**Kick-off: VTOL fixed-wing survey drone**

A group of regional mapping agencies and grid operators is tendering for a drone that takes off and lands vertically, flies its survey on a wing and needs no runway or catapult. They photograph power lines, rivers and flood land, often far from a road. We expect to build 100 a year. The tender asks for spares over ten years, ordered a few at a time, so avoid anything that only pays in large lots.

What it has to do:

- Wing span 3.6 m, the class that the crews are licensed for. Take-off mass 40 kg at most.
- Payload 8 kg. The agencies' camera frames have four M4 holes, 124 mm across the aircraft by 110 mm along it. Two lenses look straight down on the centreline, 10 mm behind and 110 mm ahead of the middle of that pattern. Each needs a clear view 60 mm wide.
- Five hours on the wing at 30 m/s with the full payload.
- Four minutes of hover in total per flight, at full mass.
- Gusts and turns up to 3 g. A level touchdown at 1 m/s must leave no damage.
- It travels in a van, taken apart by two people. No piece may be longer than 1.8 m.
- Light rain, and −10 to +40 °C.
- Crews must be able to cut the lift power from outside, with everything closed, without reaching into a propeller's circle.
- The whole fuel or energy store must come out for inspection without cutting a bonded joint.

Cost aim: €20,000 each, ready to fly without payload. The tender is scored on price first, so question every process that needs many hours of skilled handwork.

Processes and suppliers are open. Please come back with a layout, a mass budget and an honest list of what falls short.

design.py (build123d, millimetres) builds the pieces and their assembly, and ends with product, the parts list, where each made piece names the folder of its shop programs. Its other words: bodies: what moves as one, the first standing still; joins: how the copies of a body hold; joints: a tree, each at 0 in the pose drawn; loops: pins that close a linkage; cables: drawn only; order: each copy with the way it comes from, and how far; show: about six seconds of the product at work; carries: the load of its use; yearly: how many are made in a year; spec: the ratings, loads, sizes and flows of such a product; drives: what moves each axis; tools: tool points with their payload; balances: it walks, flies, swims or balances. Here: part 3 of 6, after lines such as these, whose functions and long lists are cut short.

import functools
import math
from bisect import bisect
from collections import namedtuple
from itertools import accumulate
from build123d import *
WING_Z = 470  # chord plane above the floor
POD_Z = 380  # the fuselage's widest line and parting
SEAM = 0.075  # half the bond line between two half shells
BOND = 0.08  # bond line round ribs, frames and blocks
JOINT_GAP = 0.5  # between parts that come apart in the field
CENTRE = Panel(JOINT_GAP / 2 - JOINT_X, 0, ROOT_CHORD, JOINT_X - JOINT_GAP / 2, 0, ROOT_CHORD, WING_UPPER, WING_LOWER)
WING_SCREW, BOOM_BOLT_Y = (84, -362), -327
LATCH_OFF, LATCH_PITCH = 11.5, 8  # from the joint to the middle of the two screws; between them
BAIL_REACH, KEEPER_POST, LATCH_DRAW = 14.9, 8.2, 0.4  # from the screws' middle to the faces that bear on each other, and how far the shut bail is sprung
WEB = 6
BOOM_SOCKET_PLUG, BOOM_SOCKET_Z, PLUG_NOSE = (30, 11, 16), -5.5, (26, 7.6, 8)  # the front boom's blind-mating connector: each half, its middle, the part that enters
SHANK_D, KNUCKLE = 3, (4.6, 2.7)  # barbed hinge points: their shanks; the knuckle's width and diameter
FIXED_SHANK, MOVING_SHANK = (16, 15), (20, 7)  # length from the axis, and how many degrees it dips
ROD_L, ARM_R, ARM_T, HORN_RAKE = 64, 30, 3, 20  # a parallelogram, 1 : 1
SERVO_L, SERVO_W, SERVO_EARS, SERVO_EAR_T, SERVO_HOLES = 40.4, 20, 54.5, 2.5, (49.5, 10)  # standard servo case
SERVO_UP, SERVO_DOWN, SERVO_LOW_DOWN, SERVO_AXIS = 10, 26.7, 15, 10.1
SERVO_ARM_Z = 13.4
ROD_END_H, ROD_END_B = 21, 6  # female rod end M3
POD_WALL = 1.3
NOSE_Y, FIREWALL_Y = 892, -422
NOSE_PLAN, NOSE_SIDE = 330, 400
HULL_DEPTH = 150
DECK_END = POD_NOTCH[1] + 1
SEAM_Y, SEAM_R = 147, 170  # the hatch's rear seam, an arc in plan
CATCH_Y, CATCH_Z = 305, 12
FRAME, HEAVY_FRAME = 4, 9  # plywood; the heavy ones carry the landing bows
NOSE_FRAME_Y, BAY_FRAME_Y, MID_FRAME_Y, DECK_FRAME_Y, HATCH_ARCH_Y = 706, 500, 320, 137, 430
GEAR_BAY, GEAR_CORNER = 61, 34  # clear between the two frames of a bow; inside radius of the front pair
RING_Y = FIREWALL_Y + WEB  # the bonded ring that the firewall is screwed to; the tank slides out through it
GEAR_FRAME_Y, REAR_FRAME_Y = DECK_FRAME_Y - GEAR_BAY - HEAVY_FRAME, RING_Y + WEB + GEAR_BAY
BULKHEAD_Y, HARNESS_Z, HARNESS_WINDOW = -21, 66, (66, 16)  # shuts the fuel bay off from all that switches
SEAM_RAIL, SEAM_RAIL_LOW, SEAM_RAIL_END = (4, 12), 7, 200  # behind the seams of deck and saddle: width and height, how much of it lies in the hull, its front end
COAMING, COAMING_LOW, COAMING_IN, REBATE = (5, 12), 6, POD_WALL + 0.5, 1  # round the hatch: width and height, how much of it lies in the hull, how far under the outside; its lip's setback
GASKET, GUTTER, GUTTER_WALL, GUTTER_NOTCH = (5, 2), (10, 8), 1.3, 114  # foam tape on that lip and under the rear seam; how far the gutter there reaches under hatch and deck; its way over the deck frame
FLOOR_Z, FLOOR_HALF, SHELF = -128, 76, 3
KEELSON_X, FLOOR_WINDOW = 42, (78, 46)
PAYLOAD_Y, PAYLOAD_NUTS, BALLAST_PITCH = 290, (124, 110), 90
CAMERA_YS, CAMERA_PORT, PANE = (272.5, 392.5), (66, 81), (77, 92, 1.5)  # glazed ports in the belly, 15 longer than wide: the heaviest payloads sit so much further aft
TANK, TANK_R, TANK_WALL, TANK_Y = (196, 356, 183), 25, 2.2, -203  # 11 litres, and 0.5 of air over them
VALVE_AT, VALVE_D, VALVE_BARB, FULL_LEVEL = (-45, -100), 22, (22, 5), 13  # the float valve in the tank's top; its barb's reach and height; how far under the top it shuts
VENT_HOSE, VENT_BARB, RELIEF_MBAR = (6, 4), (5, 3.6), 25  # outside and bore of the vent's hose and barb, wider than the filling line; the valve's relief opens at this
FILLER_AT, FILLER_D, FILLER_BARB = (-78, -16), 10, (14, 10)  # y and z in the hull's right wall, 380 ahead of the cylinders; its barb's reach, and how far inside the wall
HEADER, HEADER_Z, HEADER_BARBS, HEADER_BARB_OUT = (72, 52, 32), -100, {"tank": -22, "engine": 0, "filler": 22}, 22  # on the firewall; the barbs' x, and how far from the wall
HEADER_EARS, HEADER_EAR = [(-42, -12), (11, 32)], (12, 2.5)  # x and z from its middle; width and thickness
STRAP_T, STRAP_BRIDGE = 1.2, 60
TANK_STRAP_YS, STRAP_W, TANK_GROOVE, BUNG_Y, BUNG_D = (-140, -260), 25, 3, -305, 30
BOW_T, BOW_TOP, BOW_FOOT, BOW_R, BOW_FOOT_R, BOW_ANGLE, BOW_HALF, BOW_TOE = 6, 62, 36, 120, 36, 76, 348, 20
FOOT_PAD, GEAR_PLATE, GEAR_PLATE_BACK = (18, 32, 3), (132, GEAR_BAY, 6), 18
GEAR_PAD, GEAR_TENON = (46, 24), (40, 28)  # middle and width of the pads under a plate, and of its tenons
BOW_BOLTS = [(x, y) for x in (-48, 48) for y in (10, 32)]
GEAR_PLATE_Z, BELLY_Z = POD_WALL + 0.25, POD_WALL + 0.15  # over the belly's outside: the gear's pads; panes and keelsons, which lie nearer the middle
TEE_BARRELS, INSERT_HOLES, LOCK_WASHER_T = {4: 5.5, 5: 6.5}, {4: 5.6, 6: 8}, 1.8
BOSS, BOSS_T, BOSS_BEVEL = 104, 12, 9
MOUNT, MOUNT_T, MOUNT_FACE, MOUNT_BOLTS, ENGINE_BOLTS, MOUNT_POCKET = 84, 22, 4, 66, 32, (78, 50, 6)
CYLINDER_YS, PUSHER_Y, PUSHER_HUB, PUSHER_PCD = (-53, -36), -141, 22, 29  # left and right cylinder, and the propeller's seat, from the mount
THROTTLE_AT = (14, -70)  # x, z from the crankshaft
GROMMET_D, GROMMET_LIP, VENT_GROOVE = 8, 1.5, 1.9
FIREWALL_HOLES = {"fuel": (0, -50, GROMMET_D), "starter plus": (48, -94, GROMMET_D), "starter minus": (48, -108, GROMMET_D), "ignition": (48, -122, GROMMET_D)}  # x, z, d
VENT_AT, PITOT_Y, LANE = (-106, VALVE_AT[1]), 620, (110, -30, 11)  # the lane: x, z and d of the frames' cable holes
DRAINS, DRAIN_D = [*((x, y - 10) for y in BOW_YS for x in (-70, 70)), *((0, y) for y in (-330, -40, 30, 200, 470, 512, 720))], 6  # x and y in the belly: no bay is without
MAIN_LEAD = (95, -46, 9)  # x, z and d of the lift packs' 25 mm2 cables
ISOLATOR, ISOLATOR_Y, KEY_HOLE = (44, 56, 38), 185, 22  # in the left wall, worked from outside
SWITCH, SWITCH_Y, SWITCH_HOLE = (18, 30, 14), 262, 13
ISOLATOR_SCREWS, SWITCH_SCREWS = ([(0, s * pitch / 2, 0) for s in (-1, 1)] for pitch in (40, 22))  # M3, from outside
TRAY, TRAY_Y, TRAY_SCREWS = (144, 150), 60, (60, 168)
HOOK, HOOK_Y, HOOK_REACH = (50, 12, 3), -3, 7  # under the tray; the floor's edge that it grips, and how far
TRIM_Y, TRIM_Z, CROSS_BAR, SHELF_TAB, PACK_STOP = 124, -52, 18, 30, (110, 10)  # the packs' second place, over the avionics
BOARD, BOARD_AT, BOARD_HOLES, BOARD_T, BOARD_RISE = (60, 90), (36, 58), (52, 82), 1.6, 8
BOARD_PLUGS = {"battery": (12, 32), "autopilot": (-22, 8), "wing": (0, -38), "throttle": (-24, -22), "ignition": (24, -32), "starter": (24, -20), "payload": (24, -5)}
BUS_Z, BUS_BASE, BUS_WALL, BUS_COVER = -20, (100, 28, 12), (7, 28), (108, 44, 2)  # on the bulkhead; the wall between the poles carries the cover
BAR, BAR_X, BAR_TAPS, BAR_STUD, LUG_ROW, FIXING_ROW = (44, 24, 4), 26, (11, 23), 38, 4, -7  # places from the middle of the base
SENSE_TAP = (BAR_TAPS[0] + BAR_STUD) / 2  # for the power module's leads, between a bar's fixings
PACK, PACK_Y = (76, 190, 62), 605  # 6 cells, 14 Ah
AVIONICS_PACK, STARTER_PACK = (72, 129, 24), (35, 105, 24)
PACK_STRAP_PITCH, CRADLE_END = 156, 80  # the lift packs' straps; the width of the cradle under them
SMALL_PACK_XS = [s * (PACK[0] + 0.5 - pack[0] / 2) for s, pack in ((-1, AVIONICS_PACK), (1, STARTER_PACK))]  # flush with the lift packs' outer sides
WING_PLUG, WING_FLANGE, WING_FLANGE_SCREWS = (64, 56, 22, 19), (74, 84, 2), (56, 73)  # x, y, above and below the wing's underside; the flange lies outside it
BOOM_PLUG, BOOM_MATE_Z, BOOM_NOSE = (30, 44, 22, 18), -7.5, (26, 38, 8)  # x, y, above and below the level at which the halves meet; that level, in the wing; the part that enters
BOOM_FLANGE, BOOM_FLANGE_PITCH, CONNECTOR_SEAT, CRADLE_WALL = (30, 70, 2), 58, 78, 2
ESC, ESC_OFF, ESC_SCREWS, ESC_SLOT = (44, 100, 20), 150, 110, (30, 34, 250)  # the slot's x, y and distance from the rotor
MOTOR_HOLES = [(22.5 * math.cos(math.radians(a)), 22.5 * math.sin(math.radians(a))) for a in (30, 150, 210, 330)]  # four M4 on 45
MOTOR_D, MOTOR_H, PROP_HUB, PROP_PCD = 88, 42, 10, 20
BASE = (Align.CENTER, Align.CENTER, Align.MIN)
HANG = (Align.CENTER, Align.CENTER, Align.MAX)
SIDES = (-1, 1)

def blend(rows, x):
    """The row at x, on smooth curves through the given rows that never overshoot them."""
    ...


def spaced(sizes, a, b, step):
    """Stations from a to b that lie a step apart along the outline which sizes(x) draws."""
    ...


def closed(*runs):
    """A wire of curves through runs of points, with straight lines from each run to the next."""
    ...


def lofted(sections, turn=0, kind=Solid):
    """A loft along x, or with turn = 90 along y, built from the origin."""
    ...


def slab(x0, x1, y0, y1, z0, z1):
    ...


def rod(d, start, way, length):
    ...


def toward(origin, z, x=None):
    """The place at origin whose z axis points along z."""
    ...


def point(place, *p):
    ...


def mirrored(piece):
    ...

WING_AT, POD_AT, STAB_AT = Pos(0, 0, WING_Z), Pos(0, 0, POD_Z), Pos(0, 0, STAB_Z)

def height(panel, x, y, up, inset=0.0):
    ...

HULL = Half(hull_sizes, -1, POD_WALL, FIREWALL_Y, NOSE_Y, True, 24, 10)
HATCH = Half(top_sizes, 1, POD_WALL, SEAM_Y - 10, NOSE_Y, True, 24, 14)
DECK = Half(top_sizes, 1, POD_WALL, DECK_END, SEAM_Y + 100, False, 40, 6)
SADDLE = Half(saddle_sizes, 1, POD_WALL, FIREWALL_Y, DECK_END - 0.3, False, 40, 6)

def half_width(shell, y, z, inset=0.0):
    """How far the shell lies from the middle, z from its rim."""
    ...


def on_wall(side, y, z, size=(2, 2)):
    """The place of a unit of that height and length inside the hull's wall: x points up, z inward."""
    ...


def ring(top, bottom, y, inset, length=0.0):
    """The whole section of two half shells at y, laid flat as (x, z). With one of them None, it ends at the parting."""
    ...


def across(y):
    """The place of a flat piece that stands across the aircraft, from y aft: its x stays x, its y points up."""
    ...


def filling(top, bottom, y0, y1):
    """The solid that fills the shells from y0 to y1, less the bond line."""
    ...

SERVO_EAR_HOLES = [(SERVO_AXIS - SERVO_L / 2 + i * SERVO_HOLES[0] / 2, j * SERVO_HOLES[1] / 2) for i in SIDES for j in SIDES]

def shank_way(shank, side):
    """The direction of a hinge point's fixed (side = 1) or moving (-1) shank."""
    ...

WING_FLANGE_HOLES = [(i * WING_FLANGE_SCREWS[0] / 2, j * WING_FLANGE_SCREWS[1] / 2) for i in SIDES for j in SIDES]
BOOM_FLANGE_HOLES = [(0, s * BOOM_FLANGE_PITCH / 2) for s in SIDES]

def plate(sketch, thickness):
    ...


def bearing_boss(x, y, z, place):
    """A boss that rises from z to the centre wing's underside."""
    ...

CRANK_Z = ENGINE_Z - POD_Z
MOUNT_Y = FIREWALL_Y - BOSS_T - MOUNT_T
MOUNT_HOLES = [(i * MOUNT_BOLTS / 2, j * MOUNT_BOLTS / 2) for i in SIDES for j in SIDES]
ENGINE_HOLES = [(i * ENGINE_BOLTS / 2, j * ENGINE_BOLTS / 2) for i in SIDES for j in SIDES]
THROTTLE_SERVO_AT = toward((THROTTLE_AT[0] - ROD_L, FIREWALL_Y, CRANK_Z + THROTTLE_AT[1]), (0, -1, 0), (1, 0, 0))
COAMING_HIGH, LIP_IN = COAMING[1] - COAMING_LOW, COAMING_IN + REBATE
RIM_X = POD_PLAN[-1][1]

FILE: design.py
def rim_band(outer, inner, y0):
    """The band round the hatch's opening, from y0 forward, that lies between two depths under the outside."""
    def run(inset):
        turns = [(math.cos(math.pi * k / 48), math.sin(math.pi * k / 48)) for k in range(49)]
        sinks = [inset / math.hypot(NOSE_PLAN * c, RIM_X * s) for c, s in turns]
        return [((RIM_X - sink * NOSE_PLAN) * c, NOSE_Y - NOSE_PLAN + (NOSE_PLAN - sink * RIM_X) * s, 0) for sink, (c, s) in zip(sinks, turns)]

    end = lambda side, inset: [(side * (RIM_X - inset), y0, 0)]
    return Face(closed(end(1, outer), run(outer), end(-1, outer), end(-1, inner), run(inner)[::-1], end(1, inner)))


def make_hatch_coaming():
    """Bonded inside the hull's rim with thickened epoxy; its lip locates the hatch and carries the gasket."""
    with BuildPart() as coaming:
        extrude(rim_band(COAMING_IN, COAMING_IN + COAMING[0], SEAM_RAIL_END + 0.1), amount=COAMING[1], dir=(0, 0, 1))
        extrude(Pos(0, 0, COAMING_LOW) * rim_band(0, LIP_IN, SEAM_RAIL_END - 1), amount=COAMING[1], dir=(0, 0, 1), mode=Mode.SUBTRACT)
    return coaming.part


def make_rim_gasket():
    """Drawn unsqueezed. It starts ahead of the rear seam, so that the gutter drains past its ends."""
    with BuildPart() as gasket:
        extrude(rim_band(LIP_IN - GASKET[1], LIP_IN - 0.02, SEAM_RAIL_END + 10), amount=GASKET[0], dir=(0, 0, 1))
    return gasket.part

def seam_band(outer, inner, front, back):
    """The band along the rear seam between two depths under the outside, from so far ahead of the seam to so far behind it."""
    ys = [SEAM_Y - 14 + 15 * k for k in range(8)]
    solid = lambda inset: lofted([(across(y) * ring(DECK, None, y, inset)).outer_wire() for y in ys], 90)
    with BuildPart() as band:
        with BuildSketch(Plane.XY.offset(COAMING_HIGH + 0.1)):
            with Locations((0, SEAM_Y + SEAM_R)):
                Circle(SEAM_R + back)
                Circle(SEAM_R - front, mode=Mode.SUBTRACT)
            with Locations((0, ys[0] + 1)):
                Rectangle(3 * RIM_X, ys[-2] - ys[0], align=(Align.CENTER, Align.MIN), mode=Mode.INTERSECT)
        extrude(amount=HULL_DEPTH)
        add(solid(outer), clean=False, mode=Mode.INTERSECT)
        add(solid(inner), clean=False, mode=Mode.SUBTRACT)
    return band.part


def make_seam_gutter():
    """Bonded under the deck's edge, with its ends on the coaming; what enters the seam runs down it, behind the gasket, and out at the sides."""
    with BuildPart() as gutter:
        add(seam_band(POD_WALL + BOND + 0.04, LIP_IN + GUTTER_WALL, *GUTTER), clean=False)
        add(seam_band(0, LIP_IN, GUTTER[0] + 2, JOINT_GAP), clean=False, mode=Mode.SUBTRACT)
    return gutter.part


def make_seam_gasket():
    """Drawn unsqueezed; the hatch presses it down by a quarter."""
    return seam_band(LIP_IN - GASKET[1], LIP_IN - 0.02, GASKET[0] + 3, -3)


RAIL_T, RAIL_L, RAIL_H = 4, 40, 18


def rail_face(z):
    """What lies just inside the hatch at its catch, from the rim."""
    return half_width(HATCH, CATCH_Y, z, POD_WALL + 0.25) - RIM_X


def make_hatch_rail():
    """Bonded behind the coaming; it reaches over the lip and takes the thumb screw. x points out."""
    foot, lip = -COAMING_IN - COAMING[0] - 0.05, COAMING_HIGH + 0.05
    with BuildPart() as rail:
        with BuildSketch(Plane.XZ):
            Polygon((foot - RAIL_T, -COAMING_LOW), (foot, -COAMING_LOW), (foot, lip), (rail_face(lip), lip), (rail_face(CATCH_Z), CATCH_Z), (rail_face(RAIL_H) - 0.6, RAIL_H),
                    (foot - RAIL_T, RAIL_H), align=None)
        extrude(amount=RAIL_L / 2, both=True)
        add(rod(10, (foot, 0, CATCH_Z), (-1, 0, 0), RAIL_T + 1.5))
        add(rod(INSERT_HOLES[4], (0, 0, CATCH_Z), (-1, 0, 0), 14), mode=Mode.SUBTRACT)  # heat-set insert M4
    return rail.part


FLOOR_NUTS = [(s * TRAY_SCREWS[0] / 2, TRAY_SCREWS[1]) for s in SIDES] + [(i * PAYLOAD_NUTS[0] / 2, PAYLOAD_Y + j * PAYLOAD_NUTS[1] / 2) for i in SIDES for j in SIDES]
BALLAST_NUTS = [(0, PACK_Y + s * BALLAST_PITCH / 2) for s in SIDES]


def make_floor():
    y0, y1 = RING_Y + 0.2, BAY_FRAME_Y - 0.05
    with BuildSketch() as floor:
        with Locations((0, (y0 + y1) / 2)):
            Rectangle(2 * FLOOR_HALF, y1 - y0)
        with Locations((0, y1)):
            Rectangle(99, 2 * FRAME)
        with Locations(*[(0, y) for y in (-305, -192, -90, HOOK_Y + FLOOR_WINDOW[1] / 2)]):
            RectangleRounded(*FLOOR_WINDOW, 12, mode=Mode.SUBTRACT)
        with Locations(*[(s * (STRAP_BRIDGE / 2 + 2), y) for s in SIDES for y in TANK_STRAP_YS]):
            Rectangle(4, STRAP_W + 1, mode=Mode.SUBTRACT)
        with Locations(*[(0, y) for y in CAMERA_YS]):
            SlotOverall(FLOOR_WINDOW[0] + CAMERA_PORT[1] - CAMERA_PORT[0], FLOOR_WINDOW[0], rotation=90, mode=Mode.SUBTRACT)
        with Locations(*FLOOR_NUTS):
            Circle(TEE_BARRELS[4] / 2, mode=Mode.SUBTRACT)
        with Locations(*[(BOARD_AT[0] + x, BOARD_AT[1] + y + HOOK_REACH / 2) for x, y in BOARD_SCREW_HOLES]):
            SlotCenterToCenter(HOOK_REACH, 10, rotation=90, mode=Mode.SUBTRACT)  # room for the tray's screw heads
    return plate(floor.sketch, SHELF)


KEELSON_BAYS = {"rear": (REAR_FRAME_Y + HEAVY_FRAME, DECK_END), "tank": (DECK_END + WEB, BULKHEAD_Y), "middle": (BULKHEAD_Y + SHELF, GEAR_FRAME_Y),
                "front": (DECK_FRAME_Y + HEAVY_FRAME, MID_FRAME_Y), "bay": (MID_FRAME_Y + FRAME, BAY_FRAME_Y)}


def make_keelson(where):
    """Stands between hull and floor from one frame to the next. Its top is at y = 0."""
    y0, y1 = KEELSON_BAYS[where]
    depth = FLOOR_Z - SHELF + HULL_DEPTH + SEAM - BELLY_Z
    with BuildSketch() as beam:
        with Locations((0.05, -0.05)):
            Rectangle(y1 - y0 - 0.1, depth - 0.05, align=(Align.MIN, Align.MAX))
        if where == "bay":  # the belly rises toward the nose
            Polygon((50, -depth), (y1 - y0, -depth - 1), (y1 - y0, 0.35 - depth), align=None, mode=Mode.SUBTRACT)
        with Locations(*[(y - y0, -depth) for x, y in DRAINS if x == 0]):
            Circle(DRAIN_D / 2 + 1, mode=Mode.SUBTRACT)  # lets water or a leak run to the drain
    return plate(beam.sketch, FRAME)


def make_battery_tray():
    y0, y1 = BAY_FRAME_Y - 2, NOSE_FRAME_Y - 0.05
    with BuildSketch() as tray:
        with Locations((0, (y0 + y1) / 2)):
            RectangleRounded(2 * PACK[0] + 1, y1 - y0, 3)
        with Locations((0, y1)):
            Rectangle(100, 2 * FRAME)
        with Locations(*[(s * PACK[0] / 2, PACK_Y) for s in SIDES]):
            SlotOverall(100, 40, rotation=90, mode=Mode.SUBTRACT)
        with Locations((0, PITOT_Y)):
            Circle(3.05, mode=Mode.SUBTRACT)
        with Locations(*BALLAST_NUTS):
            Circle(TEE_BARRELS[4] / 2, mode=Mode.SUBTRACT)
    return plate(tray.sketch, SHELF)


def make_antenna_shelf():
    with BuildSketch() as shelf:
        with Locations((0, FRAME + 0.05 + 38)):
            RectangleRounded(66, 76, 8)
        Rectangle(40, 2 * FRAME, align=(Align.CENTER, Align.MIN))
    return plate(shelf.sketch, SHELF)


def make_gear_plate():
    """Tenoned into two frames; with them and the floor it makes a box beam from wall to wall."""
    with BuildSketch() as face:
        with Locations((0, GEAR_BAY / 2 - GEAR_PLATE_BACK)):
            Rectangle(GEAR_PLATE[0], GEAR_BAY - 0.1)
            with GridLocations(2 * GEAR_TENON[0], 0, 2, 1):
                Rectangle(GEAR_TENON[1], GEAR_BAY + 2 * WEB - 0.4)
        with Locations(*BOW_BOLTS):
            Circle(TEE_BARRELS[5] / 2, mode=Mode.SUBTRACT)
    return plate(face.sketch, GEAR_PLATE[2])


def make_gear_pad():
    """Fills the room between plate and belly where a bow's bolts clamp. This is the right one; turned over, it is the left."""
    with BuildSketch() as face:
        with Locations((GEAR_PAD[0], GEAR_BAY / 2 - GEAR_PLATE_BACK)):
            Rectangle(GEAR_PAD[1], GEAR_BAY - 0.1)
        with Locations(*BOW_BOLTS):
            Circle(TEE_BARRELS[5] / 2, mode=Mode.SUBTRACT)
    return plate(face.sketch, GEAR_PLATE[2])


WING_INSERT_Z = WING_Z - POD_Z + height(CENTRE, 0, WING_SCREW[1], -1) - 1


def make_right_wing_seat():
    x, y = WING_SCREW
    with BuildPart() as block:
        add(filling(SADDLE, HULL, y - 14, REAR_FRAME_Y - 0.05), clean=False)
        add(slab(x - 14, x + 14, y - 20, y + 30, WING_INSERT_Z - 20, 120), mode=Mode.INTERSECT)
        add(bearing_boss(x, y, WING_INSERT_Z - 10, POD_AT))
        add(rod(INSERT_HOLES[6], (x, y, WING_INSERT_Z - 14), (0, 0, 1), 30), mode=Mode.SUBTRACT)  # heat-set insert M6
    return block.part


def make_left_wing_seat():
    return mirrored(make_right_wing_seat())


def tank_body(inset):
    """The tank, with a groove all round for each strap."""
    half, ramp = TANK[1] / 2 - inset, 9
    with BuildPart() as body:
        Box(TANK[0] - 2 * inset, 2 * half, TANK[2] - 2 * inset)
        fillet(body.edges(), TANK_R - inset)
        for y in TANK_STRAP_YS:
            with BuildPart(mode=Mode.SUBTRACT):
                with Locations((0, y - TANK_Y)):
                    Box(TANK[0] + 20, STRAP_W + 4 + 2 * ramp, TANK[2] + 20)
                for off, sink in ((-STRAP_W / 2 - 2 - ramp, 0), (-STRAP_W / 2 - 2, TANK_GROOVE), (STRAP_W / 2 + 2, TANK_GROOVE), (STRAP_W / 2 + 2 + ramp, 0)):
                    with BuildSketch(Plane.XZ.offset(TANK_Y - y + off)):
                        RectangleRounded(TANK[0] - 2 * (inset + sink), TANK[2] - 2 * (inset + sink), TANK_R - inset - sink)
                loft(ruled=True, mode=Mode.SUBTRACT)
    return body.part


def make_tank():
    with BuildPart() as tank:
        add(tank_body(0))
        add(tank_body(TANK_WALL), mode=Mode.SUBTRACT)
        with Locations((0, BUNG_Y - TANK_Y, TANK[2] / 2)):
            Cylinder(BUNG_D / 2, 20, mode=Mode.SUBTRACT)
        with Locations((VALVE_AT[0], VALVE_AT[1] - TANK_Y, TANK[2] / 2)):
            Cylinder(VALVE_D / 2, 20, mode=Mode.SUBTRACT)
    return tank.part


BOARD_SCREW_HOLES = [(i * BOARD_HOLES[0] / 2, j * BOARD_HOLES[1] / 2) for i in SIDES for j in SIDES]
BAR_FIXINGS = [(x, FIXING_ROW) for x in (BAR_TAPS[0], BAR_STUD)]
COVER_SCREWS = [(0, s * (BUS_BASE[1] / 2 - 6)) for s in SIDES]
PACK_STOP_YS = [TRIM_Y + s * (PACK[1] + FRAME + 1) / 2 for s in SIDES]
LOOM_AT = (BOARD_AT[0] + BOARD_PLUGS["wing"][0], BOARD_AT[1] + BOARD_PLUGS["wing"][1])


def make_avionics_tray():
    with BuildSketch() as tray:
        RectangleRounded(*TRAY, 6)
        with Locations((0, TRAY_SCREWS[1] - TRAY_Y - 20)):
            RectangleRounded(TRAY_SCREWS[0] + 24, 64, 6)
        with Locations(*[(s * TRAY_SCREWS[0] / 2, TRAY_SCREWS[1] - TRAY_Y) for s in SIDES]):
            Circle(2.25, mode=Mode.SUBTRACT)
        with Locations(*[(BOARD_AT[0] + x, BOARD_AT[1] - TRAY_Y + y) for x, y in BOARD_SCREW_HOLES]):
            Circle(1.7, mode=Mode.SUBTRACT)
    return plate(tray.sketch, SHELF)


def make_tray_hook():
    """Bonded under the avionics tray's rear end; it slides under the floor, whose edge lies at y = 0."""
    width, foot, lip = HOOK
    with BuildPart() as hook:
        with BuildSketch(Plane.YZ):
            Polygon((0.3, 0), (0.3, -SHELF - 0.2), (2 - HOOK_REACH, -SHELF - 0.2), (-HOOK_REACH, -SHELF - 1.2), (-HOOK_REACH, -SHELF - lip), (foot, -SHELF - lip), (foot, 0), align=None)
        extrude(amount=width / 2, both=True)
    return hook.part


def make_trim_shelf():
    """The lift packs' place with a heavy payload: tenoned into the bulkhead, and bonded on two frames' cross bars. It roofs the avionics."""
    back, front = BULKHEAD_Y + SHELF + 0.05, PACK_STOP_YS[1] + FRAME / 2 + 5
    with BuildSketch() as shelf:
        with Locations((0, (back + front) / 2)):
            RectangleRounded(2 * PACK[0] + 1, front - back, 3)
        with Locations(*[(s * (PACK[0] - SHELF_TAB), back) for s in SIDES]):
            Rectangle(SHELF_TAB, 2 * SHELF)
        with Locations((LOOM_AT[0], LOOM_AT[1] - 7)):
            RectangleRounded(40, 26, 4, mode=Mode.SUBTRACT)  # for the wing's loom and its plug
        with Locations((0, TRAY_SCREWS[1])):
            SlotOverall(TRAY_SCREWS[0] + 24, 24, mode=Mode.SUBTRACT)  # a key reaches the tray's screws through it
        with Locations(*[(0, y) for y in PACK_STOP_YS]):
            Rectangle(SHELF_TAB + 0.1, FRAME + 0.1, mode=Mode.SUBTRACT)
    return plate(shelf.sketch, SHELF)


def make_pack_stop():
    with BuildSketch() as stop:
        Rectangle(*PACK_STOP, align=(Align.CENTER, Align.MIN))
        fillet(stop.vertices().group_by(Axis.Y)[-1], 4)
        Rectangle(SHELF_TAB, 2 * SHELF)
    return plate(stop.sketch, FRAME)


def make_pack_cradle():
    """Its ends lie under the lift packs' straps, and its shoulders between them. Each small pack sits in a notch, and its own strap draws it against the spine."""
    spine = sum(x - s * pack[0] / 2 for s, x, pack in zip(SIDES, SMALL_PACK_XS, (AVIONICS_PACK, STARTER_PACK))) / 2
    with BuildSketch() as cradle:
        Rectangle(CRADLE_END, PACK[1])
        Rectangle(2 * PACK[0] + 1, PACK_STRAP_PITCH - STRAP_W - 2)
        for x, pack in zip(SMALL_PACK_XS, (AVIONICS_PACK, STARTER_PACK)):
            with Locations((x, 0)):
                Rectangle(pack[0] + 0.2, pack[1] + 0.6, mode=Mode.SUBTRACT)
        with Locations((spine, 0)):
            with GridLocations(0, 58, 1, 2):
                RectangleRounded(28, 50, 6, mode=Mode.SUBTRACT)
        with GridLocations(0, PACK_STRAP_PITCH + 4, 1, 2):
            SlotOverall(CRADLE_END - 20, 12, mode=Mode.SUBTRACT)
    return plate(cradle.sketch, WEB)


def make_bus_base():
    with BuildPart() as base:
        with BuildSketch():
            RectangleRounded(*BUS_BASE[:2], 3)
        extrude(amount=BUS_BASE[2])
        Box(BUS_WALL[0], BUS_BASE[1], BUS_WALL[1], align=BASE)
        with Locations(*[(s * x, y, BUS_BASE[2]) for s in SIDES for x, y in BAR_FIXINGS], *[(x, y, BUS_WALL[1]) for x, y in COVER_SCREWS]):
            Cylinder(1.15, 9, align=HANG, mode=Mode.SUBTRACT)
        with Locations(*[(s * x, LUG_ROW, BUS_BASE[2]) for s in SIDES for x in (*BAR_TAPS, BAR_STUD)]):
            Cylinder(3.3, 8, align=HANG, mode=Mode.SUBTRACT)
        with Locations(*[(s * SENSE_TAP, FIXING_ROW, BUS_BASE[2]) for s in SIDES]):
            Cylinder(2, 4, align=HANG, mode=Mode.SUBTRACT)
        with BuildSketch(Plane.XY.offset(BUS_BASE[2])):
            with Locations(*[(s * BAR_STUD, LUG_ROW) for s in SIDES]):
                RegularPolygon(5.1, 6, major_radius=False)  # holds an M6 nut, ISO 4032
        extrude(amount=-5.3, mode=Mode.SUBTRACT)
    return base.part


def make_bus_bar():
    """Turned over, it serves the other pole."""
    with BuildSketch() as bar:
        with Locations((BAR_X, 0)):
            RectangleRounded(*BAR[:2], 2)
        with Locations(*BAR_FIXINGS):
            Circle(1.6, mode=Mode.SUBTRACT)
        with Locations(*[(x, LUG_ROW) for x in BAR_TAPS]):
            Circle(2, mode=Mode.SUBTRACT)  # tapped M4
        with Locations((SENSE_TAP, FIXING_ROW)):
            Circle(1.5, mode=Mode.SUBTRACT)  # tapped M3
        with Locations((BAR_STUD, LUG_ROW)):
            Circle(3.3, mode=Mode.SUBTRACT)
    return plate(bar.sketch, BAR[2])


def make_bus_cover():
    with BuildSketch() as cover:
        with Locations((0, LUG_ROW)):
            RectangleRounded(*BUS_COVER[:2], 4)
        with Locations(*COVER_SCREWS):
            Circle(1.6, mode=Mode.SUBTRACT)
    return plate(cover.sketch, BUS_COVER[2])


def make_servo_board():
    with BuildSketch() as board:
        Rectangle(*BOARD)
        with Locations(*BOARD_SCREW_HOLES):
            Circle(1.6, mode=Mode.SUBTRACT)
    return plate(board.sketch, BOARD_T)


# ================================================================ landing gear and engine mount
BOW_H = POD_Z - HULL_DEPTH - SEAM - FOOT_PAD[2]
BOW_TURN = math.radians(BOW_ANGLE)
BOW_LEG = (BOW_H - BOW_T - (BOW_R + BOW_T + BOW_FOOT_R) * (1 - math.cos(BOW_TURN))) / math.sin(BOW_TURN)
BOW_FLAT = BOW_HALF - BOW_TOE - (BOW_R + BOW_T + BOW_FOOT_R) * math.sin(BOW_TURN) - BOW_LEG * math.cos(BOW_TURN)
BOW_ARC, BOW_FOOT_ARC = ((r + BOW_T / 2) * BOW_TURN for r in (BOW_R, BOW_FOOT_R))


def make_landing_bow():
    def section(place, run):
        width = BOW_TOP + (BOW_FOOT - BOW_TOP) * min(run / (BOW_ARC + BOW_LEG), 1)
        return place * Wire.make_polygon([(0, 0, 0), (0, width, 0), (0, width, -BOW_T), (0, 0, -BOW_T)])

    shoulder = lambda t: Pos(BOW_FLAT, 0, -BOW_R - BOW_T) * Rot(0, BOW_ANGLE * t, 0) * Pos(0, 0, BOW_R + BOW_T)
    ankle = shoulder(1) * Pos(BOW_LEG, 0, 0)
    heel = ankle * Pos(0, 0, BOW_FOOT_R) * Rot(0, -BOW_ANGLE, 0) * Pos(0, 0, -BOW_FOOT_R)
    with BuildPart() as bow:
        Box(BOW_FLAT, BOW_TOP, BOW_T, align=(Align.MIN, Align.MIN, Align.MAX))
        add(Solid.make_loft([section(shoulder(k / 8), BOW_ARC * k / 8) for k in range(9)]))
        add(Solid.make_loft([section(shoulder(1), BOW_ARC), section(ankle, BOW_ARC + BOW_LEG)], ruled=True))
        revolve(Face(section(ankle, BOW_ARC + BOW_LEG)), Axis(point(ankle, 0, 0, BOW_FOOT_R), (0, -1, 0)), BOW_ANGLE)
        extrude(Face(section(heel, BOW_ARC + BOW_LEG)), BOW_TOE, dir=(1, 0, 0))
        mirror(about=Plane.YZ)
        with Locations(*BOW_BOLTS):
            Hole(2.75, BOW_T)
    return bow.part


def make_engine_boss():
    with BuildPart() as boss:
        Box(BOSS, BOSS, BOSS_T, align=BASE)
        chamfer(boss.edges().group_by(Axis.Z)[-1], BOSS_BEVEL)
        with Locations(*MOUNT_HOLES):
            Cylinder(2.75, BOSS_T, align=BASE, mode=Mode.SUBTRACT)
    return boss.part


def make_engine_mount():
    """The engine bears on z = 0; the pocket opens toward the firewall."""
    with BuildPart() as mount:
        with BuildSketch():
            RectangleRounded(MOUNT, MOUNT, 4)
        extrude(amount=MOUNT_T)
        with BuildSketch(Plane.XY.offset(MOUNT_FACE)):
            RectangleRounded(*MOUNT_POCKET)
            RectangleRounded(*MOUNT_POCKET, rotation=90)
        extrude(amount=MOUNT_T, mode=Mode.SUBTRACT)
        with Locations(*ENGINE_HOLES, *MOUNT_HOLES):
            Cylinder(2.75, MOUNT_T, align=BASE, mode=Mode.SUBTRACT)
    return mount.part


# ================================================================ bought parts
def make_tube(d, bore, length, lead=0.0):
    with BuildPart() as tube:
        Cylinder(d / 2, length, align=BASE)
        if lead:
            chamfer(tube.edges().filter_by(GeomType.CIRCLE), lead)
        if bore:
            Cylinder(bore / 2, length, align=BASE, mode=Mode.SUBTRACT)
    return tube.part


CAP_HEADS = {3: (5.5, 2.5), 4: (7, 3), 5: (8.5, 4), 6: (10, 5)}  # ISO 4762: head, key


def make_cap_screw(d, length):
    head, key = CAP_HEADS[d]
    with BuildPart() as screw:
        Cylinder(d / 2, length, align=HANG)
        Cylinder(head / 2, d, align=BASE)
        with BuildSketch(Plane.XY.offset(d)):
            RegularPolygon(key / 2, 6, major_radius=False)
        extrude(amount=-0.55 * d, mode=Mode.SUBTRACT)
    return screw.part


def make_countersunk_screw(length):  # ISO 10642 M3
    with BuildPart() as screw:
        Cylinder(1.5, length, align=HANG)
        Cone(1.5, 3.36, 1.86, align=HANG)
        with BuildSketch():
            RegularPolygon(1, 6, major_radius=False)
        extrude(amount=-1.2, mode=Mode.SUBTRACT)
    return screw.part


def make_tapping_screw(d, length):
    head, high = 1.9 * d, 0.83 * d
    with BuildPart() as screw:
        with BuildSketch(Plane.XZ):
            Polygon((0, -length), (0.1 * d, -length), (d / 2, 0.8 * d - length), (d / 2, 0), (head / 2, 0), (head / 2, 0.55 * high), (head / 3, high), (0, high), align=None)
        revolve()
        with Locations((0, 0, high)):
            Box(0.5 * head, 0.2 * d, high, mode=Mode.SUBTRACT)
            Box(0.2 * d, 0.5 * head, high, mode=Mode.SUBTRACT)
    return screw.part


def make_hexagon(flats, length, bore):
    """A nut or a standoff."""
    with BuildPart() as nut:
        with BuildSketch():
            RegularPolygon(flats / 2, 6, major_radius=False)
            Circle(bore / 2, mode=Mode.SUBTRACT)
        extrude(amount=length)
    return nut.part


def make_hanging(d, bore, length):
    """An insert or a threaded rod, from z = 0 down."""
    with BuildPart() as part:
        Cylinder(d / 2, length, align=HANG)
        if bore:
            Cylinder(bore / 2, length, align=HANG, mode=Mode.SUBTRACT)
    return part.part


def make_tee_nut(d, wood):
    with BuildPart() as nut:
        Cylinder(7.5, 1, align=HANG)
        Cylinder(TEE_BARRELS[d] / 2, wood - 0.2, align=BASE)
        Cylinder(d / 2, 3 * wood, mode=Mode.SUBTRACT)
    return nut.part


def make_thumb_screw(d, length, head, collar):
    with BuildPart() as screw:
        Cylinder(d / 2, length, align=HANG)
        Cylinder(head * 0.3, collar, align=BASE)
        with BuildSketch(Plane.XY.offset(collar)):
            Circle(head / 2)
            with PolarLocations(head / 2 + 0.2, 12):
                Circle(head / 20, mode=Mode.SUBTRACT)
        extrude(amount=5)
    return screw.part


def bail(grow):
    wire = 1.2
    with BuildPart() as loop:
        with BuildSketch(Plane.XY.offset(2.5 - grow)):
            with Locations((BAIL_REACH + wire - 10, 0)):
                RectangleRounded(20 + 2 * grow, 14 + 2 * grow, 2 + grow)
                RectangleRounded(20 - 2 * (wire + grow), 14 - 2 * (wire + grow), 2 - wire - grow, mode=Mode.SUBTRACT)
            with Locations((-4, 0)):
                Rectangle(4, 10 - 2 * grow, mode=Mode.SUBTRACT)
        extrude(amount=wire + 2 * grow)
    return loop.part


def make_latch_bail():
    return bail(0)


def make_latch():
    """Base and oval lever, shut. x points across the joint."""
    with BuildPart() as latch:
        with BuildSketch():
            with Locations((-6.5, 0)):
                RectangleRounded(33, 8, 3)
            with GridLocations(LATCH_PITCH, 0, 2, 1):
                Circle(1.25, mode=Mode.SUBTRACT)
        extrude(amount=1)
        with BuildSketch(Plane.XY.offset(1)):
            with Locations((-7.5, 0)):
                Ellipse(18.5, 7.5)
            with Locations((-3, 0)):
                Ellipse(12, 4.2, mode=Mode.SUBTRACT)
        extrude(amount=4)
        add(bail(0.05), mode=Mode.SUBTRACT)
        with BuildSketch(Plane.XZ):  # the safety catch hooks over the lever until it is pressed aside
            Polygon((-13.4, 1), (-13.4, 6.4), (-14.2, 6.4), (-16.2, 5.1), (-14.2, 5.1), (-14.2, 1), align=None)
        extrude(amount=1.2, both=True)
    return latch.part


def make_keeper():
    with BuildPart() as keeper:
        with BuildSketch():
            with Locations((-1.9, 0)):
                RectangleRounded(17.8, 16, 3)
            with GridLocations(LATCH_PITCH, 0, 2, 1):
                Circle(1.25, mode=Mode.SUBTRACT)
        extrude(amount=1)
        add([slab(-KEEPER_POST - 1.4, -KEEPER_POST, -4.5, 4.5, 1, 5.4), slab(-KEEPER_POST, 1.8 - KEEPER_POST, -4.5, 4.5, 4.5, 5.4)])  # post and lip
    return keeper.part


def barbed_shank(shank, side):
    start, r, length = KNUCKLE[1] / 2 + 0.25, SHANK_D / 2, shank[0]
    barbs = [p for z in (length - 10, length - 7, length - 4) for p in ((r, z), (r - 0.4, z), (r, z + 1))]
    with BuildPart() as part:
        with BuildSketch(Plane.XZ):
            Polygon((0, start), (r, start), *barbs, (r, length - 1.5), (r / 2, length), (0, length), align=None)
        revolve()
    return toward((0, 0, 0), shank_way(shank, side), (1, 0, 0)) * part.part


def make_fixed_leaf():
    """The fork of a hinge point, with its pin along x."""
    half, r = KNUCKLE[0] / 2, KNUCKLE[1] / 2
    with BuildPart() as leaf:
        add([rod(2 * r, (-half, 0, 0), (1, 0, 0), 2 * half), Rot(-FIXED_SHANK[1], 0, 0) * slab(-half, half, 0, r + 1.3, 0.1 - r, r - 0.1)])
        add(rod(2 * r + 0.3, (-1.1, 0, 0), (1, 0, 0), 2.2), mode=Mode.SUBTRACT)
        add([barbed_shank(FIXED_SHANK, 1), rod(1.2, (-half, 0, 0), (1, 0, 0), 2 * half)])
    return leaf.part


def make_moving_leaf():
    r = KNUCKLE[1] / 2
    with BuildPart() as leaf:
        add([rod(2 * r, (-1, 0, 0), (1, 0, 0), 2), Rot(MOVING_SHANK[1], 0, 0) * slab(-1, 1, -r - 0.5, 0, -1, 1), barbed_shank(MOVING_SHANK, -1)])
        add(rod(1.3, (-1, 0, 0), (1, 0, 0), 2), mode=Mode.SUBTRACT)
    return leaf.part


def make_servo(down):
    """The ears' underside lies on z = 0, and the output's axis is z."""
    middle = SERVO_AXIS - SERVO_L / 2
    with BuildPart() as case:
        with BuildSketch(Plane.XY.offset(-down)):
            with Locations((middle, 0)):
                RectangleRounded(SERVO_L, SERVO_W, 1)
        extrude(amount=down + SERVO_UP)
        with BuildSketch():
            with Locations((middle, 0)):
                RectangleRounded(SERVO_EARS, SERVO_W - 1, 1.6)
            with Locations(*SERVO_EAR_HOLES):
                Circle(1.6, mode=Mode.SUBTRACT)  # eyelets
        extrude(amount=SERVO_EAR_T)
        with Locations((0, 0, SERVO_UP)):
            Cylinder(6.5, 1.6, align=BASE)
        with Locations((0, 0, SERVO_UP + 1.6)):
            Hole(3, 6)
    return case.part


def lever():
    with BuildSketch(Plane.XY.offset(SERVO_ARM_Z)) as arm:
        Circle(5)
        Polygon((0, -4.9), (ARM_R, -3.9), (ARM_R, 3.9), (0, 4.9), align=None)
        with Locations((ARM_R, 0)):
            Circle(4)
            Circle(1.5, mode=Mode.SUBTRACT)  # tapped M3
    return arm.sketch


def make_servo_arm():
    """The 25-tooth output with its clamped arm."""
    with BuildPart() as arm:
        add([rod(5.9, (0, 0, SERVO_UP - 4.3), (0, 0, 1), 8), rod(9, (0, 0, SERVO_UP + 1.8), (0, 0, 1), 2), rod(5.4, (0, 0, SERVO_ARM_Z), (0, 0, 1), ARM_T + 1.5)])
        extrude(lever(), amount=ARM_T)
    return arm.part


def make_rod_end():
    """The ball's centre is the origin, its bore runs along y, and the shank points down."""
    with BuildPart() as body:
        add([rod(12, (0, -2.25, 0), (0, 1, 0), 4.5), rod(5.4, (0, 0, -ROD_END_H), (0, 0, 1), 16)])
        with BuildSketch(Plane.XY.offset(-ROD_END_H)):
            RegularPolygon(2.8, 6, major_radius=False)
        extrude(amount=3)
        add(rod(3, (0, 0, -ROD_END_H), (0, 0, 1), 10), mode=Mode.SUBTRACT)  # tapped M3
        Sphere(4, mode=Mode.SUBTRACT)
    return body.part


def make_rod_end_ball():
    with BuildPart() as ball:
        Sphere(3.97, rotation=(90, 0, 0))
        Box(9, ROD_END_B, 9, mode=Mode.INTERSECT)
        add(rod(3, (0, -4, 0), (0, 1, 0), 8), mode=Mode.SUBTRACT)
    return ball.part


MOTOR_BEARING_ZS = (4, 25)
CLIP_T, CLIP_GROOVE, CLIP_Z, SHAFT_END = 1, (9.6, 1.1), 2.85, 1.5  # DIN 471, 10 x 1, under the lower bearing: thickness, the groove's diameter and width, its lower flank
BELL_SHOULDER = (6.4, 31.05)  # radius and height of the face that stands on the upper bearing's inner ring


def make_motor_base():
    with BuildPart() as base:
        with BuildSketch():
            Circle(MOTOR_D / 2 - 2)
            with PolarLocations(35, 6, 30):
                SlotOverall(18, 7, rotation=90, mode=Mode.SUBTRACT)
        extrude(amount=4)
        Cylinder(27, 7, align=BASE)
        Cylinder(13, 31, align=BASE)
        Cylinder(9.5, 31, align=BASE, mode=Mode.SUBTRACT)
        add([rod(22, (0, 0, 0), (0, 0, 1), MOTOR_BEARING_ZS[0] + 6), rod(22, (0, 0, MOTOR_BEARING_ZS[1]), (0, 0, 1), 6)], mode=Mode.SUBTRACT)
        with Locations(*MOTOR_HOLES):
            Cylinder(2, 7, align=BASE, mode=Mode.SUBTRACT)  # tapped M4
    return base.part


def make_motor_winding():
    with BuildPart() as winding:
        with BuildSketch(Plane.XY.offset(10)):
            Circle(26)
            with PolarLocations(31.5, 24):
                Rectangle(12.4, 5.6)
            Circle(13, mode=Mode.SUBTRACT)
            with PolarLocations(19.5, 6):
                Circle(4.5, mode=Mode.SUBTRACT)
        extrude(amount=18)
    return winding.part


def make_motor_bell():
    r, (shoulder, shoulder_z) = MOTOR_D / 2, BELL_SHOULDER
    with BuildPart() as bell:
        with BuildSketch(Plane.XZ):
            Polygon((0, SHAFT_END), (4.98, SHAFT_END), (4.98, shoulder_z), (shoulder, shoulder_z), (shoulder, 31.5), (15, 31.5),
                    (17, 35), (r - 5, 35), (r - 2.5, 32), (r - 2.5, 6), (r, 6), (r, 33), (r - 4.5, 37.5), (17, 38), (16, MOTOR_H),
                    (4.98, MOTOR_H), (4.98, MOTOR_H + PROP_HUB + 4), (4, MOTOR_H + PROP_HUB + 5), (0, MOTOR_H + PROP_HUB + 5), align=None)
            with Locations((CLIP_GROOVE[0] / 2, CLIP_Z)):
                Rectangle(1, CLIP_GROOVE[1], align=Align.MIN, mode=Mode.SUBTRACT)
        revolve()
        with BuildSketch(Plane.XY.offset(10)):
            with PolarLocations(r - 3.9, 28):
                Rectangle(3.4, 6.5)  # magnets
        extrude(amount=18)
        with Locations((0, 0, MOTOR_H)):
            with PolarLocations(PROP_PCD / 2, 4, 45):
                Hole(1.5, 9)  # tapped M3
    return bell.part


def make_motor_clip():
    """Leads the rotor's thrust from the shaft into the lower bearing."""
    eyes = [(s * 2, 6.2) for s in SIDES]
    with BuildPart() as clip:
        with BuildSketch(Plane.XY.offset(CLIP_Z)):
            with Locations((0, -0.4)):
                Circle(6.2)
            with Locations(*eyes):
                Circle(1.6)
                Circle(0.75, mode=Mode.SUBTRACT)
            Circle(CLIP_GROOVE[0] / 2, mode=Mode.SUBTRACT)
            Rectangle(1, CLIP_GROOVE[0], align=(Align.CENTER, Align.MIN), mode=Mode.SUBTRACT)
        extrude(amount=CLIP_T)
    return clip.part


def make_propeller(rows, hub_d, hub_h, pcd, hole, hand):
    """Two blades along x. It pushes toward +z when it turns anticlockwise (hand = 1) or clockwise (-1)."""
    def section(r):
        lead, trail, thick, angle = blend(rows, r)
        us, camber = [(k / 6) ** 2 for k in range(7)], min(angle / 10, 1) * 0.5
        ys = [lead + (trail - lead) * u for u in us]
        side = lambda up: [(r, hand * y, hub_h / 2 + y * math.tan(math.radians(angle)) + (up + camber) * thick * 1.2 * u ** 0.5 * (1 - u) + up * 0.25 * u) for u, y in zip(us, ys)]
        return closed(side(1)[::-1], side(-1))

    blade = lofted([section(r) for r in spaced(lambda r: blend(rows, r), rows[0][0], rows[-1][0], 15)])
    with BuildPart() as propeller:
        Cylinder(hub_d / 2, hub_h, align=BASE, rotation=(0, 0, 90))
        add([blade, blade.rotate(Axis.Z, 180)], clean=False)
        add([rod(10, (0, 0, -1), (0, 0, 1), hub_h + 2), *(Rot(0, 0, 45 + 90 * k) * rod(hole, (pcd / 2, 0, -1), (0, 0, 1), hub_h + 2) for k in range(4))], clean=False, mode=Mode.SUBTRACT)
    return propeller.part


def make_speed_controller():
    """Its top lies on z = 0; the heat sink's fins hang in the rotor's wash."""
    with BuildPart() as esc:
        with BuildSketch():
            RectangleRounded(*ESC[:2], 4)
        extrude(amount=-ESC[2])
        with Locations((0, 0, -ESC[2])):
            with GridLocations(5, 0, 7, 1):
                Box(2.5, ESC[1], 8, mode=Mode.SUBTRACT)
        with BuildSketch():
            SlotCenterToCenter(ESC_SCREWS, 11, rotation=90)
            with GridLocations(0, ESC_SCREWS, 1, 2):
                Circle(1.6, mode=Mode.SUBTRACT)
        extrude(amount=-2.5)
    return esc.part

def make_crankcase():
    """The mount's face is y = 0, and the crankshaft points aft."""
    with BuildPart() as case:
        with BuildSketch():
            Polygon((0, 0), (29, 0), (29, -7), (25, -9), (28, -20), (28, -70), (20, -80), (15, -106), (15, -118), (0, -118), align=None)
        revolve(axis=Axis.Y)
        for side, y in zip(SIDES, CYLINDER_YS):
            add([rod(40, (side * 10, y, 0), (side, 0, 0), 74), rod(13, (side * 84, y, 0), (side, 0, 0), 10)])
            add([rod(d, (side * (36 + 5 * k), y, 0), (side, 0, 0), 1.6) for k, d in enumerate((50, 52, 54, 55, 56, 57, 58, 60, 60, 60))])  # cooling fins
            add(slab(*sorted((side * 44, side * 66)), y - 16, y + 16, -34, -15))  # exhaust port
            add([rod(8, (side * 34, y + s * 13, 21), (side, 0, 0), 34) for s in SIDES], mode=Mode.SUBTRACT)  # ways through the fins to the cylinder's screws
            add(rod(7, (side * 10, -14, 20), (0, 0, 1), 10))  # screw heads on the case
            add(rod(3, (side * 10, -14, 27), (0, 0, 1), 3), mode=Mode.SUBTRACT)
        with BuildSketch():
            Polygon((-34, -62), (-24, -92), (-12, -108), (12, -108), (24, -92), (34, -62), align=None)
        extrude(amount=2, both=True)  # ribs to the nose bearing
        add(slab(-19, 19, -56, -16, -82, -20))  # reed block and carburettor
        add(rod(24, (0, -36, -82), (0, 0, -1), 10))
        add(rod(4, (FIREWALL_HOLES["fuel"][0], -16, FIREWALL_HOLES["fuel"][1] - CRANK_Z), (0, 1, 0), 8))
        add([rod(28, (0, -68, -38), (0, -1, 0), 44), slab(-10, 10, -112, -100, -30, -10)])  # starter motor and its gear case
        add([rod(14, (0, -100, 0), (0, -1, 0), 20), rod(18, (0, -36, -60), (0, 0, -1), 40), rod(5, (THROTTLE_AT[0], -30, THROTTLE_AT[1]), (0, 1, 0), 20)], mode=Mode.SUBTRACT)
        add([rod(5, (x, 0, z), (0, -1, 0), 12) for x, z in ENGINE_HOLES], mode=Mode.SUBTRACT)  # tapped M5
    return case.part


def make_plug_cap():
    with BuildPart() as cap:
        add([rod(20, (0, 0, 0), (1, 0, 0), 16), rod(11, (8, 0, 0), (0, 0, -1), 24)])
    return cap.part


def make_silencer():
    with BuildPart() as can:
        Box(40, 54, 40, align=HANG)
        fillet(can.edges().filter_by(Axis.Y), 9)
        add(rod(16, (0, -16, -38), (0, 0, -1), 18))
        add(rod(14, (0, -16, -20), (0, 0, -1), 40), mode=Mode.SUBTRACT)
    return can.part


def make_crankshaft():
    """The propeller bears on z = 0, and z points forward."""
    with BuildPart() as crank:
        with BuildSketch(Plane.XZ):
            Polygon((0, -PUSHER_HUB - 6), (4.98, -PUSHER_HUB - 6), (4.98, 0), (19.5, 0), (19.5, 12), (12, 14), (12, 22.7), (6.97, 22.7), (6.97, 40.8), (0, 40.8), align=None)
        revolve()
        with PolarLocations(PUSHER_PCD / 2, 4, 45):
            Cylinder(2.5, 11.5, align=BASE, mode=Mode.SUBTRACT)  # tapped M5
    return crank.part


THROTTLE_SPINDLE = THROTTLE_SERVO_AT.position.Y - MOUNT_Y + 29.8  # from the servo's ears to the spindle's inner end


def make_throttle_lever():
    with BuildPart() as throttle:
        add(rod(4.9, (0, 0, SERVO_ARM_Z), (0, 0, 1), THROTTLE_SPINDLE - SERVO_ARM_Z))
        extrude(lever(), amount=ARM_T)
    return throttle.part


def make_unit(x, y, z, r=3):
    """A battery or a boxed electronic unit, standing on z = 0."""
    with BuildPart() as unit:
        Box(x, y, z, align=BASE)
        fillet(unit.edges().filter_by(Axis.Z), r)
        chamfer(unit.edges().group_by(Axis.Z)[-1], min(r / 2, 1.5))
    return unit.part


AUTOPILOT, AUTOPILOT_AT, DAMPER_T = (44, 94, 17), (-44, 58), 4


def make_autopilot():
    with BuildPart() as unit:
        add(make_unit(*AUTOPILOT))
        with Locations((0, 0, AUTOPILOT[2])):
            add(make_unit(38, 38, 14, 4))  # the heated and damped inertial sensors
        with Locations((0, 0, AUTOPILOT[2])):
            with GridLocations(13, 76, 3, 2):
                Box(9, 4.5, 6, mode=Mode.SUBTRACT)  # keyed sockets
    return unit.part


def make_damper():
    with BuildSketch() as pad:
        RectangleRounded(AUTOPILOT[0] - 4, AUTOPILOT[1] - 4, 4)
        RectangleRounded(AUTOPILOT[0] - 24, AUTOPILOT[1] - 30, 4, mode=Mode.SUBTRACT)
    return plate(pad.sketch, DAMPER_T)


def make_camera_pane():
    width, length, thick = PANE
    with BuildSketch() as pane:
        SlotOverall(length, width, rotation=90)
    return plate(pane.sketch, thick)


def make_antenna():
    with BuildPart() as puck:
        Cylinder(30, 16, align=BASE)
        fillet(puck.edges().sort_by(Axis.Z)[-1], 6)
    return puck.part


RADIO = (44, 28, 13)


def make_radio():
    with BuildPart() as radio:
        add(make_unit(*RADIO))
        add(rod(8, (0, -7, RADIO[2]), (0, 0, 1), 80))  # whip
    return radio.part


SENSOR, SENSOR_Y = (26, 30, 42), 100


def sensor_at():
    return on_wall(-1, SENSOR_Y, MAIN_LEAD[1], SENSOR)


def make_current_sensor():
    """The plus cable passes through it."""
    with BuildPart() as sensor:
        add(make_unit(*SENSOR))
        add(sensor_at().inverse() * rod(MAIN_LEAD[2] + 1, (-MAIN_LEAD[0], SENSOR_Y - SENSOR[1], MAIN_LEAD[1]), (0, 1, 0), 2 * SENSOR[1]), mode=Mode.SUBTRACT)
    return sensor.part


PAYLOAD_SOCKET, PAYLOAD_SOCKET_AT = (30, 14, 12), (50, 220)


def make_payload_socket():
    with BuildPart() as socket:
        add(make_unit(*PAYLOAD_SOCKET, 1))
        with Locations((0, -PAYLOAD_SOCKET[1] / 2, PAYLOAD_SOCKET[2] / 2)):
            Box(20, 14, 6, mode=Mode.SUBTRACT)  # keyed
    return socket.part


def make_switch():
    """A boxed switch whose rocker stands out through the wall."""
    with BuildPart() as switch:
        add(make_unit(*SWITCH))
        Cylinder(SWITCH_HOLE / 2 - 0.2, 2.5, align=HANG)
        Box(9, 6, 4, align=HANG)
        add([rod(3, at, (0, 0, 1), 8) for at in SWITCH_SCREWS], mode=Mode.SUBTRACT)  # tapped M3
    return switch.part


KEY_SHANK, KEY_BIT, KEY_SEAT = (10, 20), (15, 3), 2  # the bit's length and thickness; the key's seat lies so far out from the isolator's face


def make_isolator():
    with BuildPart() as isolator:
        add(make_unit(*ISOLATOR))
        Cylinder(KEY_HOLE / 2 - 0.2, KEY_SEAT, align=HANG)
        with Locations((0, 0, -KEY_SEAT)):
            Cylinder(KEY_SHANK[0] / 2 + 0.05, KEY_SHANK[1], align=BASE, mode=Mode.SUBTRACT)
            Box(KEY_BIT[1] + 0.6, KEY_BIT[0] + 0.6, KEY_SHANK[1], align=BASE, mode=Mode.SUBTRACT)
        with Locations((0, 0, KEY_SHANK[1] - KEY_SEAT - KEY_BIT[1] - 0.1)):
            Cylinder(KEY_BIT[0] / 2 + 0.6, KEY_BIT[1] + 1, align=BASE, mode=Mode.SUBTRACT)  # the bit turns in here
        add([rod(3, at, (0, 0, 1), 8) for at in ISOLATOR_SCREWS], mode=Mode.SUBTRACT)  # tapped M3
    return isolator.part


def make_isolator_key():
    """Its head has a grip bar across a recess; a quarter turn opens the circuit and frees the key."""
    with BuildPart() as key:
        Cylinder(KEY_SHANK[0] / 2, KEY_SHANK[1], align=HANG)
        with Locations((0, 0, -KEY_SHANK[1])):
            Box(*KEY_BIT, KEY_BIT[1], align=BASE)
        Cylinder(KEY_HOLE / 2 - 0.5, 3, align=BASE)
        with BuildSketch(Plane.XY.offset(1)):
            Circle(KEY_HOLE / 2 - 2)
            Rectangle(5, KEY_HOLE, mode=Mode.SUBTRACT)
        extrude(amount=2, mode=Mode.SUBTRACT)
    return key.part


Lug = namedtuple("Lug", "width thick hole barrel length")
LUG, MAIN_LUG, SENSE_LUG = Lug(10, 1.2, 4.3, 7.6, 26), Lug(13, 2, 6.4, 11, 27), Lug(6, 0.8, 3.2, 3, 17)


def make_lug(lug):
    with BuildPart() as part:
        with BuildSketch():
            with Locations((0, 4)):
                SlotCenterToCenter(8, lug.width, rotation=90)
            Circle(lug.hole / 2, mode=Mode.SUBTRACT)
        extrude(amount=lug.thick)
        add(rod(lug.barrel, (0, 10, lug.barrel / 2 + 0.2), (0, 1, 0), lug.length - 10))
    return part.part


HARNESS = [*((s * x, 6) for s in SIDES for x in BAR_TAPS), (0, 7)]  # x and d of the cables to the wing


def make_harness_seal():
    """Half of a split seal: its flange lies on z = 0, and its body fills the bulkhead's window."""
    with BuildPart() as seal:
        for grow, amount in ((3, 1.5), (0, -SHELF)):
            with BuildSketch():
                RectangleRounded(HARNESS_WINDOW[0] + 2 * grow, HARNESS_WINDOW[1] + 2 * grow, 4 + grow)
            extrude(amount=amount)
        add([rod(d + 0.2, (x, 0, -2 * SHELF), (0, 0, 1), 4 * SHELF) for x, d in HARNESS], mode=Mode.SUBTRACT)
        split(bisect_by=Plane.XZ.offset(-0.02), keep=Keep.BOTTOM)
    return seal.part


def plug_nose(size, grow):
    """The part of a blind-mating plug that enters, with one corner cut off as a key."""
    with BuildSketch() as nose:
        Rectangle(size[0] + 2 * grow, size[1] + 2 * grow)
        chamfer(nose.vertices().sort_by_distance((20, 20, 0))[0], 3)
    return nose.sketch


def make_boom_receptacle():
    """Its face lies on z = 0."""
    with BuildPart() as receptacle:
        Box(*BOOM_SOCKET_PLUG, align=HANG)
        extrude(plug_nose(PLUG_NOSE, 0.2), amount=PLUG_NOSE[2], dir=(0, 0, -1), mode=Mode.SUBTRACT)
    return receptacle.part


def make_boom_plug():
    with BuildPart() as plug:
        extrude(plug_nose(PLUG_NOSE, 0), amount=PLUG_NOSE[2], dir=(0, 0, -1))
        chamfer(plug.edges().group_by(Axis.Z)[0], 0.8)
        Box(*BOOM_SOCKET_PLUG, align=BASE)
    return plug.part


def flanged_socket(size, flange, holes, d, below):
    """A connector's body, with its flange on z = 0."""
    with BuildPart() as socket:
        with BuildSketch(Plane.XY.offset(-below)):
            RectangleRounded(*size[:2], 3)
        extrude(amount=size[2] + below)
        with BuildSketch():
            RectangleRounded(*flange[:2], 3)
            with Locations(*holes):
                Circle(d / 2, mode=Mode.SUBTRACT)
        extrude(amount=flange[2])
    return socket.part


def make_wing_connector():
    with BuildPart() as pair:
        add(flanged_socket(WING_PLUG, WING_FLANGE, WING_FLANGE_HOLES, 3.2, WING_PLUG[3] - WING_FLANGE[2]))
        with BuildSketch(Plane.XY.offset(-1)):
            RectangleRounded(WING_PLUG[0] + 2, WING_PLUG[1] + 2, 3)
            RectangleRounded(WING_PLUG[0] - 2, WING_PLUG[1] - 2, 2, mode=Mode.SUBTRACT)
        extrude(amount=-0.6, mode=Mode.SUBTRACT)
    return pair.part


def make_boom_connector():
    """The wing's half; its face lies on z = 0."""
    with BuildPart() as socket:
        add(flanged_socket(BOOM_PLUG, BOOM_FLANGE, BOOM_FLANGE_HOLES, 2.5, 0))
        extrude(plug_nose(BOOM_NOSE, 0.2), amount=BOOM_NOSE[2] + 0.5, dir=(0, 0, 1), mode=Mode.SUBTRACT)
    return socket.part


def make_tail_plug():
    """The rear boom's half; it enters as the boom is offered up along its bush."""
    with BuildPart() as plug:
        extrude(plug_nose(BOOM_NOSE, 0), amount=BOOM_NOSE[2], dir=(0, 0, 1))
        chamfer(plug.edges().group_by(Axis.Z)[-1], 1.5)
        with BuildSketch():
            RectangleRounded(*BOOM_PLUG[:2], 3)
        extrude(amount=-BOOM_PLUG[3])
    return plug.part


def make_strap(x, z, r, dip=0):
    """A strap round a bundle of x by z; with a dip it also passes under a bridge of the floor."""
    with BuildPart() as strap:
        with BuildSketch():
            for grow, mode in ((STRAP_T + 0.05, Mode.ADD), (0.05, Mode.SUBTRACT)):
                RectangleRounded(x + 2 * grow, z + 2 * grow, r + grow, mode=mode)
                if dip:
                    with Locations((0, -z / 2)):
                        Rectangle(STRAP_BRIDGE + 2 * grow, 2 * (dip + grow), mode=mode)
        extrude(amount=STRAP_W / 2, both=True)
    return strap.part


def make_battery_strap():
    """Taut round tray and lift packs, and over the cradle's end."""
    x, z, end = PACK[0] + 0.5, (PACK[2] + SHELF) / 2, CRADLE_END / 2
    with BuildPart() as strap:
        with BuildSketch():
            Polygon((-x, -z), (x, -z), (x, z), (end, z + WEB), (-end, z + WEB), (-x, z), align=None)
            inner = offset(amount=0.05)
            offset(amount=STRAP_T)
            add(inner, mode=Mode.SUBTRACT)
        extrude(amount=STRAP_W / 2, both=True)
    return strap.part


BARB_Z, BARB_L, BARB_BORE = 7, 26, 2.6


def make_tank_bung():
    """An expanding stopper with the feed's barb, and the pick-up hose with its clunk."""
    with BuildPart() as bung:
        add([rod(BUNG_D + 0.08, (0, 0, 0), (0, 0, -1), 10), rod(38, (0, 0, 0), (0, 0, 1), 12)])  # its screw swells it against the wall
        add(rod(4, (0, 0, BARB_Z), (0, -1, 0), BARB_L))
        add([rod(4, (0, 0, 0), (0, 0, -1), TANK[2] - 20), rod(12, (0, 0, 24 - TANK[2]), (0, 0, -1), 19)])  # it follows the petrol; drawn straight
        add([rod(BARB_BORE, (0, 0, BARB_Z), (0, -1, 0), BARB_L), rod(BARB_BORE + 0.2, (0, 0, BARB_Z + 2), (0, 0, -1), TANK[2] + 10)], mode=Mode.SUBTRACT)
    return bung.part


def make_vent_valve():
    """Its float shuts the vent when petrol reaches the cage's windows; a bleed lets the air swell and shrink, and a relief passes what the pump brings after that."""
    reach, high = VALVE_BARB
    with BuildPart() as valve:
        Cylinder(VALVE_D / 2 + 3, 2 * high, align=BASE)
        Cylinder(VALVE_D / 2 + 0.04, 4, align=HANG)  # the neck, in its rubber sleeve
        Cylinder(VALVE_D / 2 - 1, FULL_LEVEL + 14, align=HANG)
        add(rod(VENT_BARB[0], (0, 0, high), (-1, 0, 0), reach))
        add([rod(VALVE_D - 5, (0, 0, -1), (0, 0, -1), FULL_LEVEL + 11), rod(VENT_HOSE[1], (0, 0, high + 2), (0, 0, -1), 2 * high), rod(VENT_BARB[1], (0, 0, high), (-1, 0, 0), reach)], mode=Mode.SUBTRACT)
        with Locations((0, 0, -FULL_LEVEL)):
            Box(VALVE_D, 6, 8, align=HANG, mode=Mode.SUBTRACT)
    return valve.part


HEADER_SCREWS = [(-x, z) for x, z in HEADER_EARS]


def make_header_tank():
    """Stays full, and traps the air that the clunk draws: the engine's barb picks up at its centre. Its back lies on z = 0, and y points up."""
    x, y, z = HEADER
    with BuildPart() as header:
        add(make_unit(x, y, z, 8))
        with BuildSketch():
            with Locations(*HEADER_SCREWS):
                RectangleRounded(HEADER_EAR[0] + 2, HEADER_EAR[0] + 2, 3)
                Circle(1.6, mode=Mode.SUBTRACT)
        extrude(amount=HEADER_EAR[1])
        add([rod(4, (u, y / 2, HEADER_BARB_OUT), (0, 1, 0), 6) for u in HEADER_BARBS.values()])
        add(slab(4 - x / 2, x / 2 - 4, 4 - y / 2, y / 2 - 2, 1.5, z - 2), mode=Mode.SUBTRACT)
        add(rod(4, (HEADER_BARBS["engine"], 0, HEADER_BARB_OUT), (0, 1, 0), y / 2))
        add([rod(BARB_BORE, (u, -1, HEADER_BARB_OUT), (0, 1, 0), y) for u in HEADER_BARBS.values()], mode=Mode.SUBTRACT)
    return header.part


FILLER_NECK, FILLER_NUT = 7, (14, 3)


def make_filler():
    """A dry-break coupling, shut until the nozzle is pushed in. Its shoulder lies inside the wall on z = 0, and its barb points up along x."""
    reach, depth = FILLER_BARB
    with BuildPart() as filler:
        Cylinder(7, depth + 3, align=BASE)
        Cylinder(FILLER_D / 2, FILLER_NECK, align=HANG)  # threaded M10 x 1
        add(rod(4, (0, 0, depth), (1, 0, 0), reach))
        add([rod(BARB_BORE, (0, 0, depth), (1, 0, 0), reach), rod(BARB_BORE + 0.4, (0, 0, 0), (0, 0, 1), depth + 2), rod(6, (0, 0, -1), (0, 0, -1), FILLER_NECK)], mode=Mode.SUBTRACT)
    return filler.part


def make_grommet(groove, bore):
    """One lip lies on z = 0, the other behind the wall."""
    with BuildPart() as grommet:
        Cylinder(GROMMET_D / 2 + 2, GROMMET_LIP, align=BASE)
        Cylinder(GROMMET_D / 2, groove, align=HANG)
        with Locations((0, 0, -groove)):
            Cone(GROMMET_D / 2 - 0.5, GROMMET_D / 2 + 0.8, GROMMET_LIP, align=HANG)
        Cylinder(bore / 2, 4 * WEB, mode=Mode.SUBTRACT)
    return grommet.part
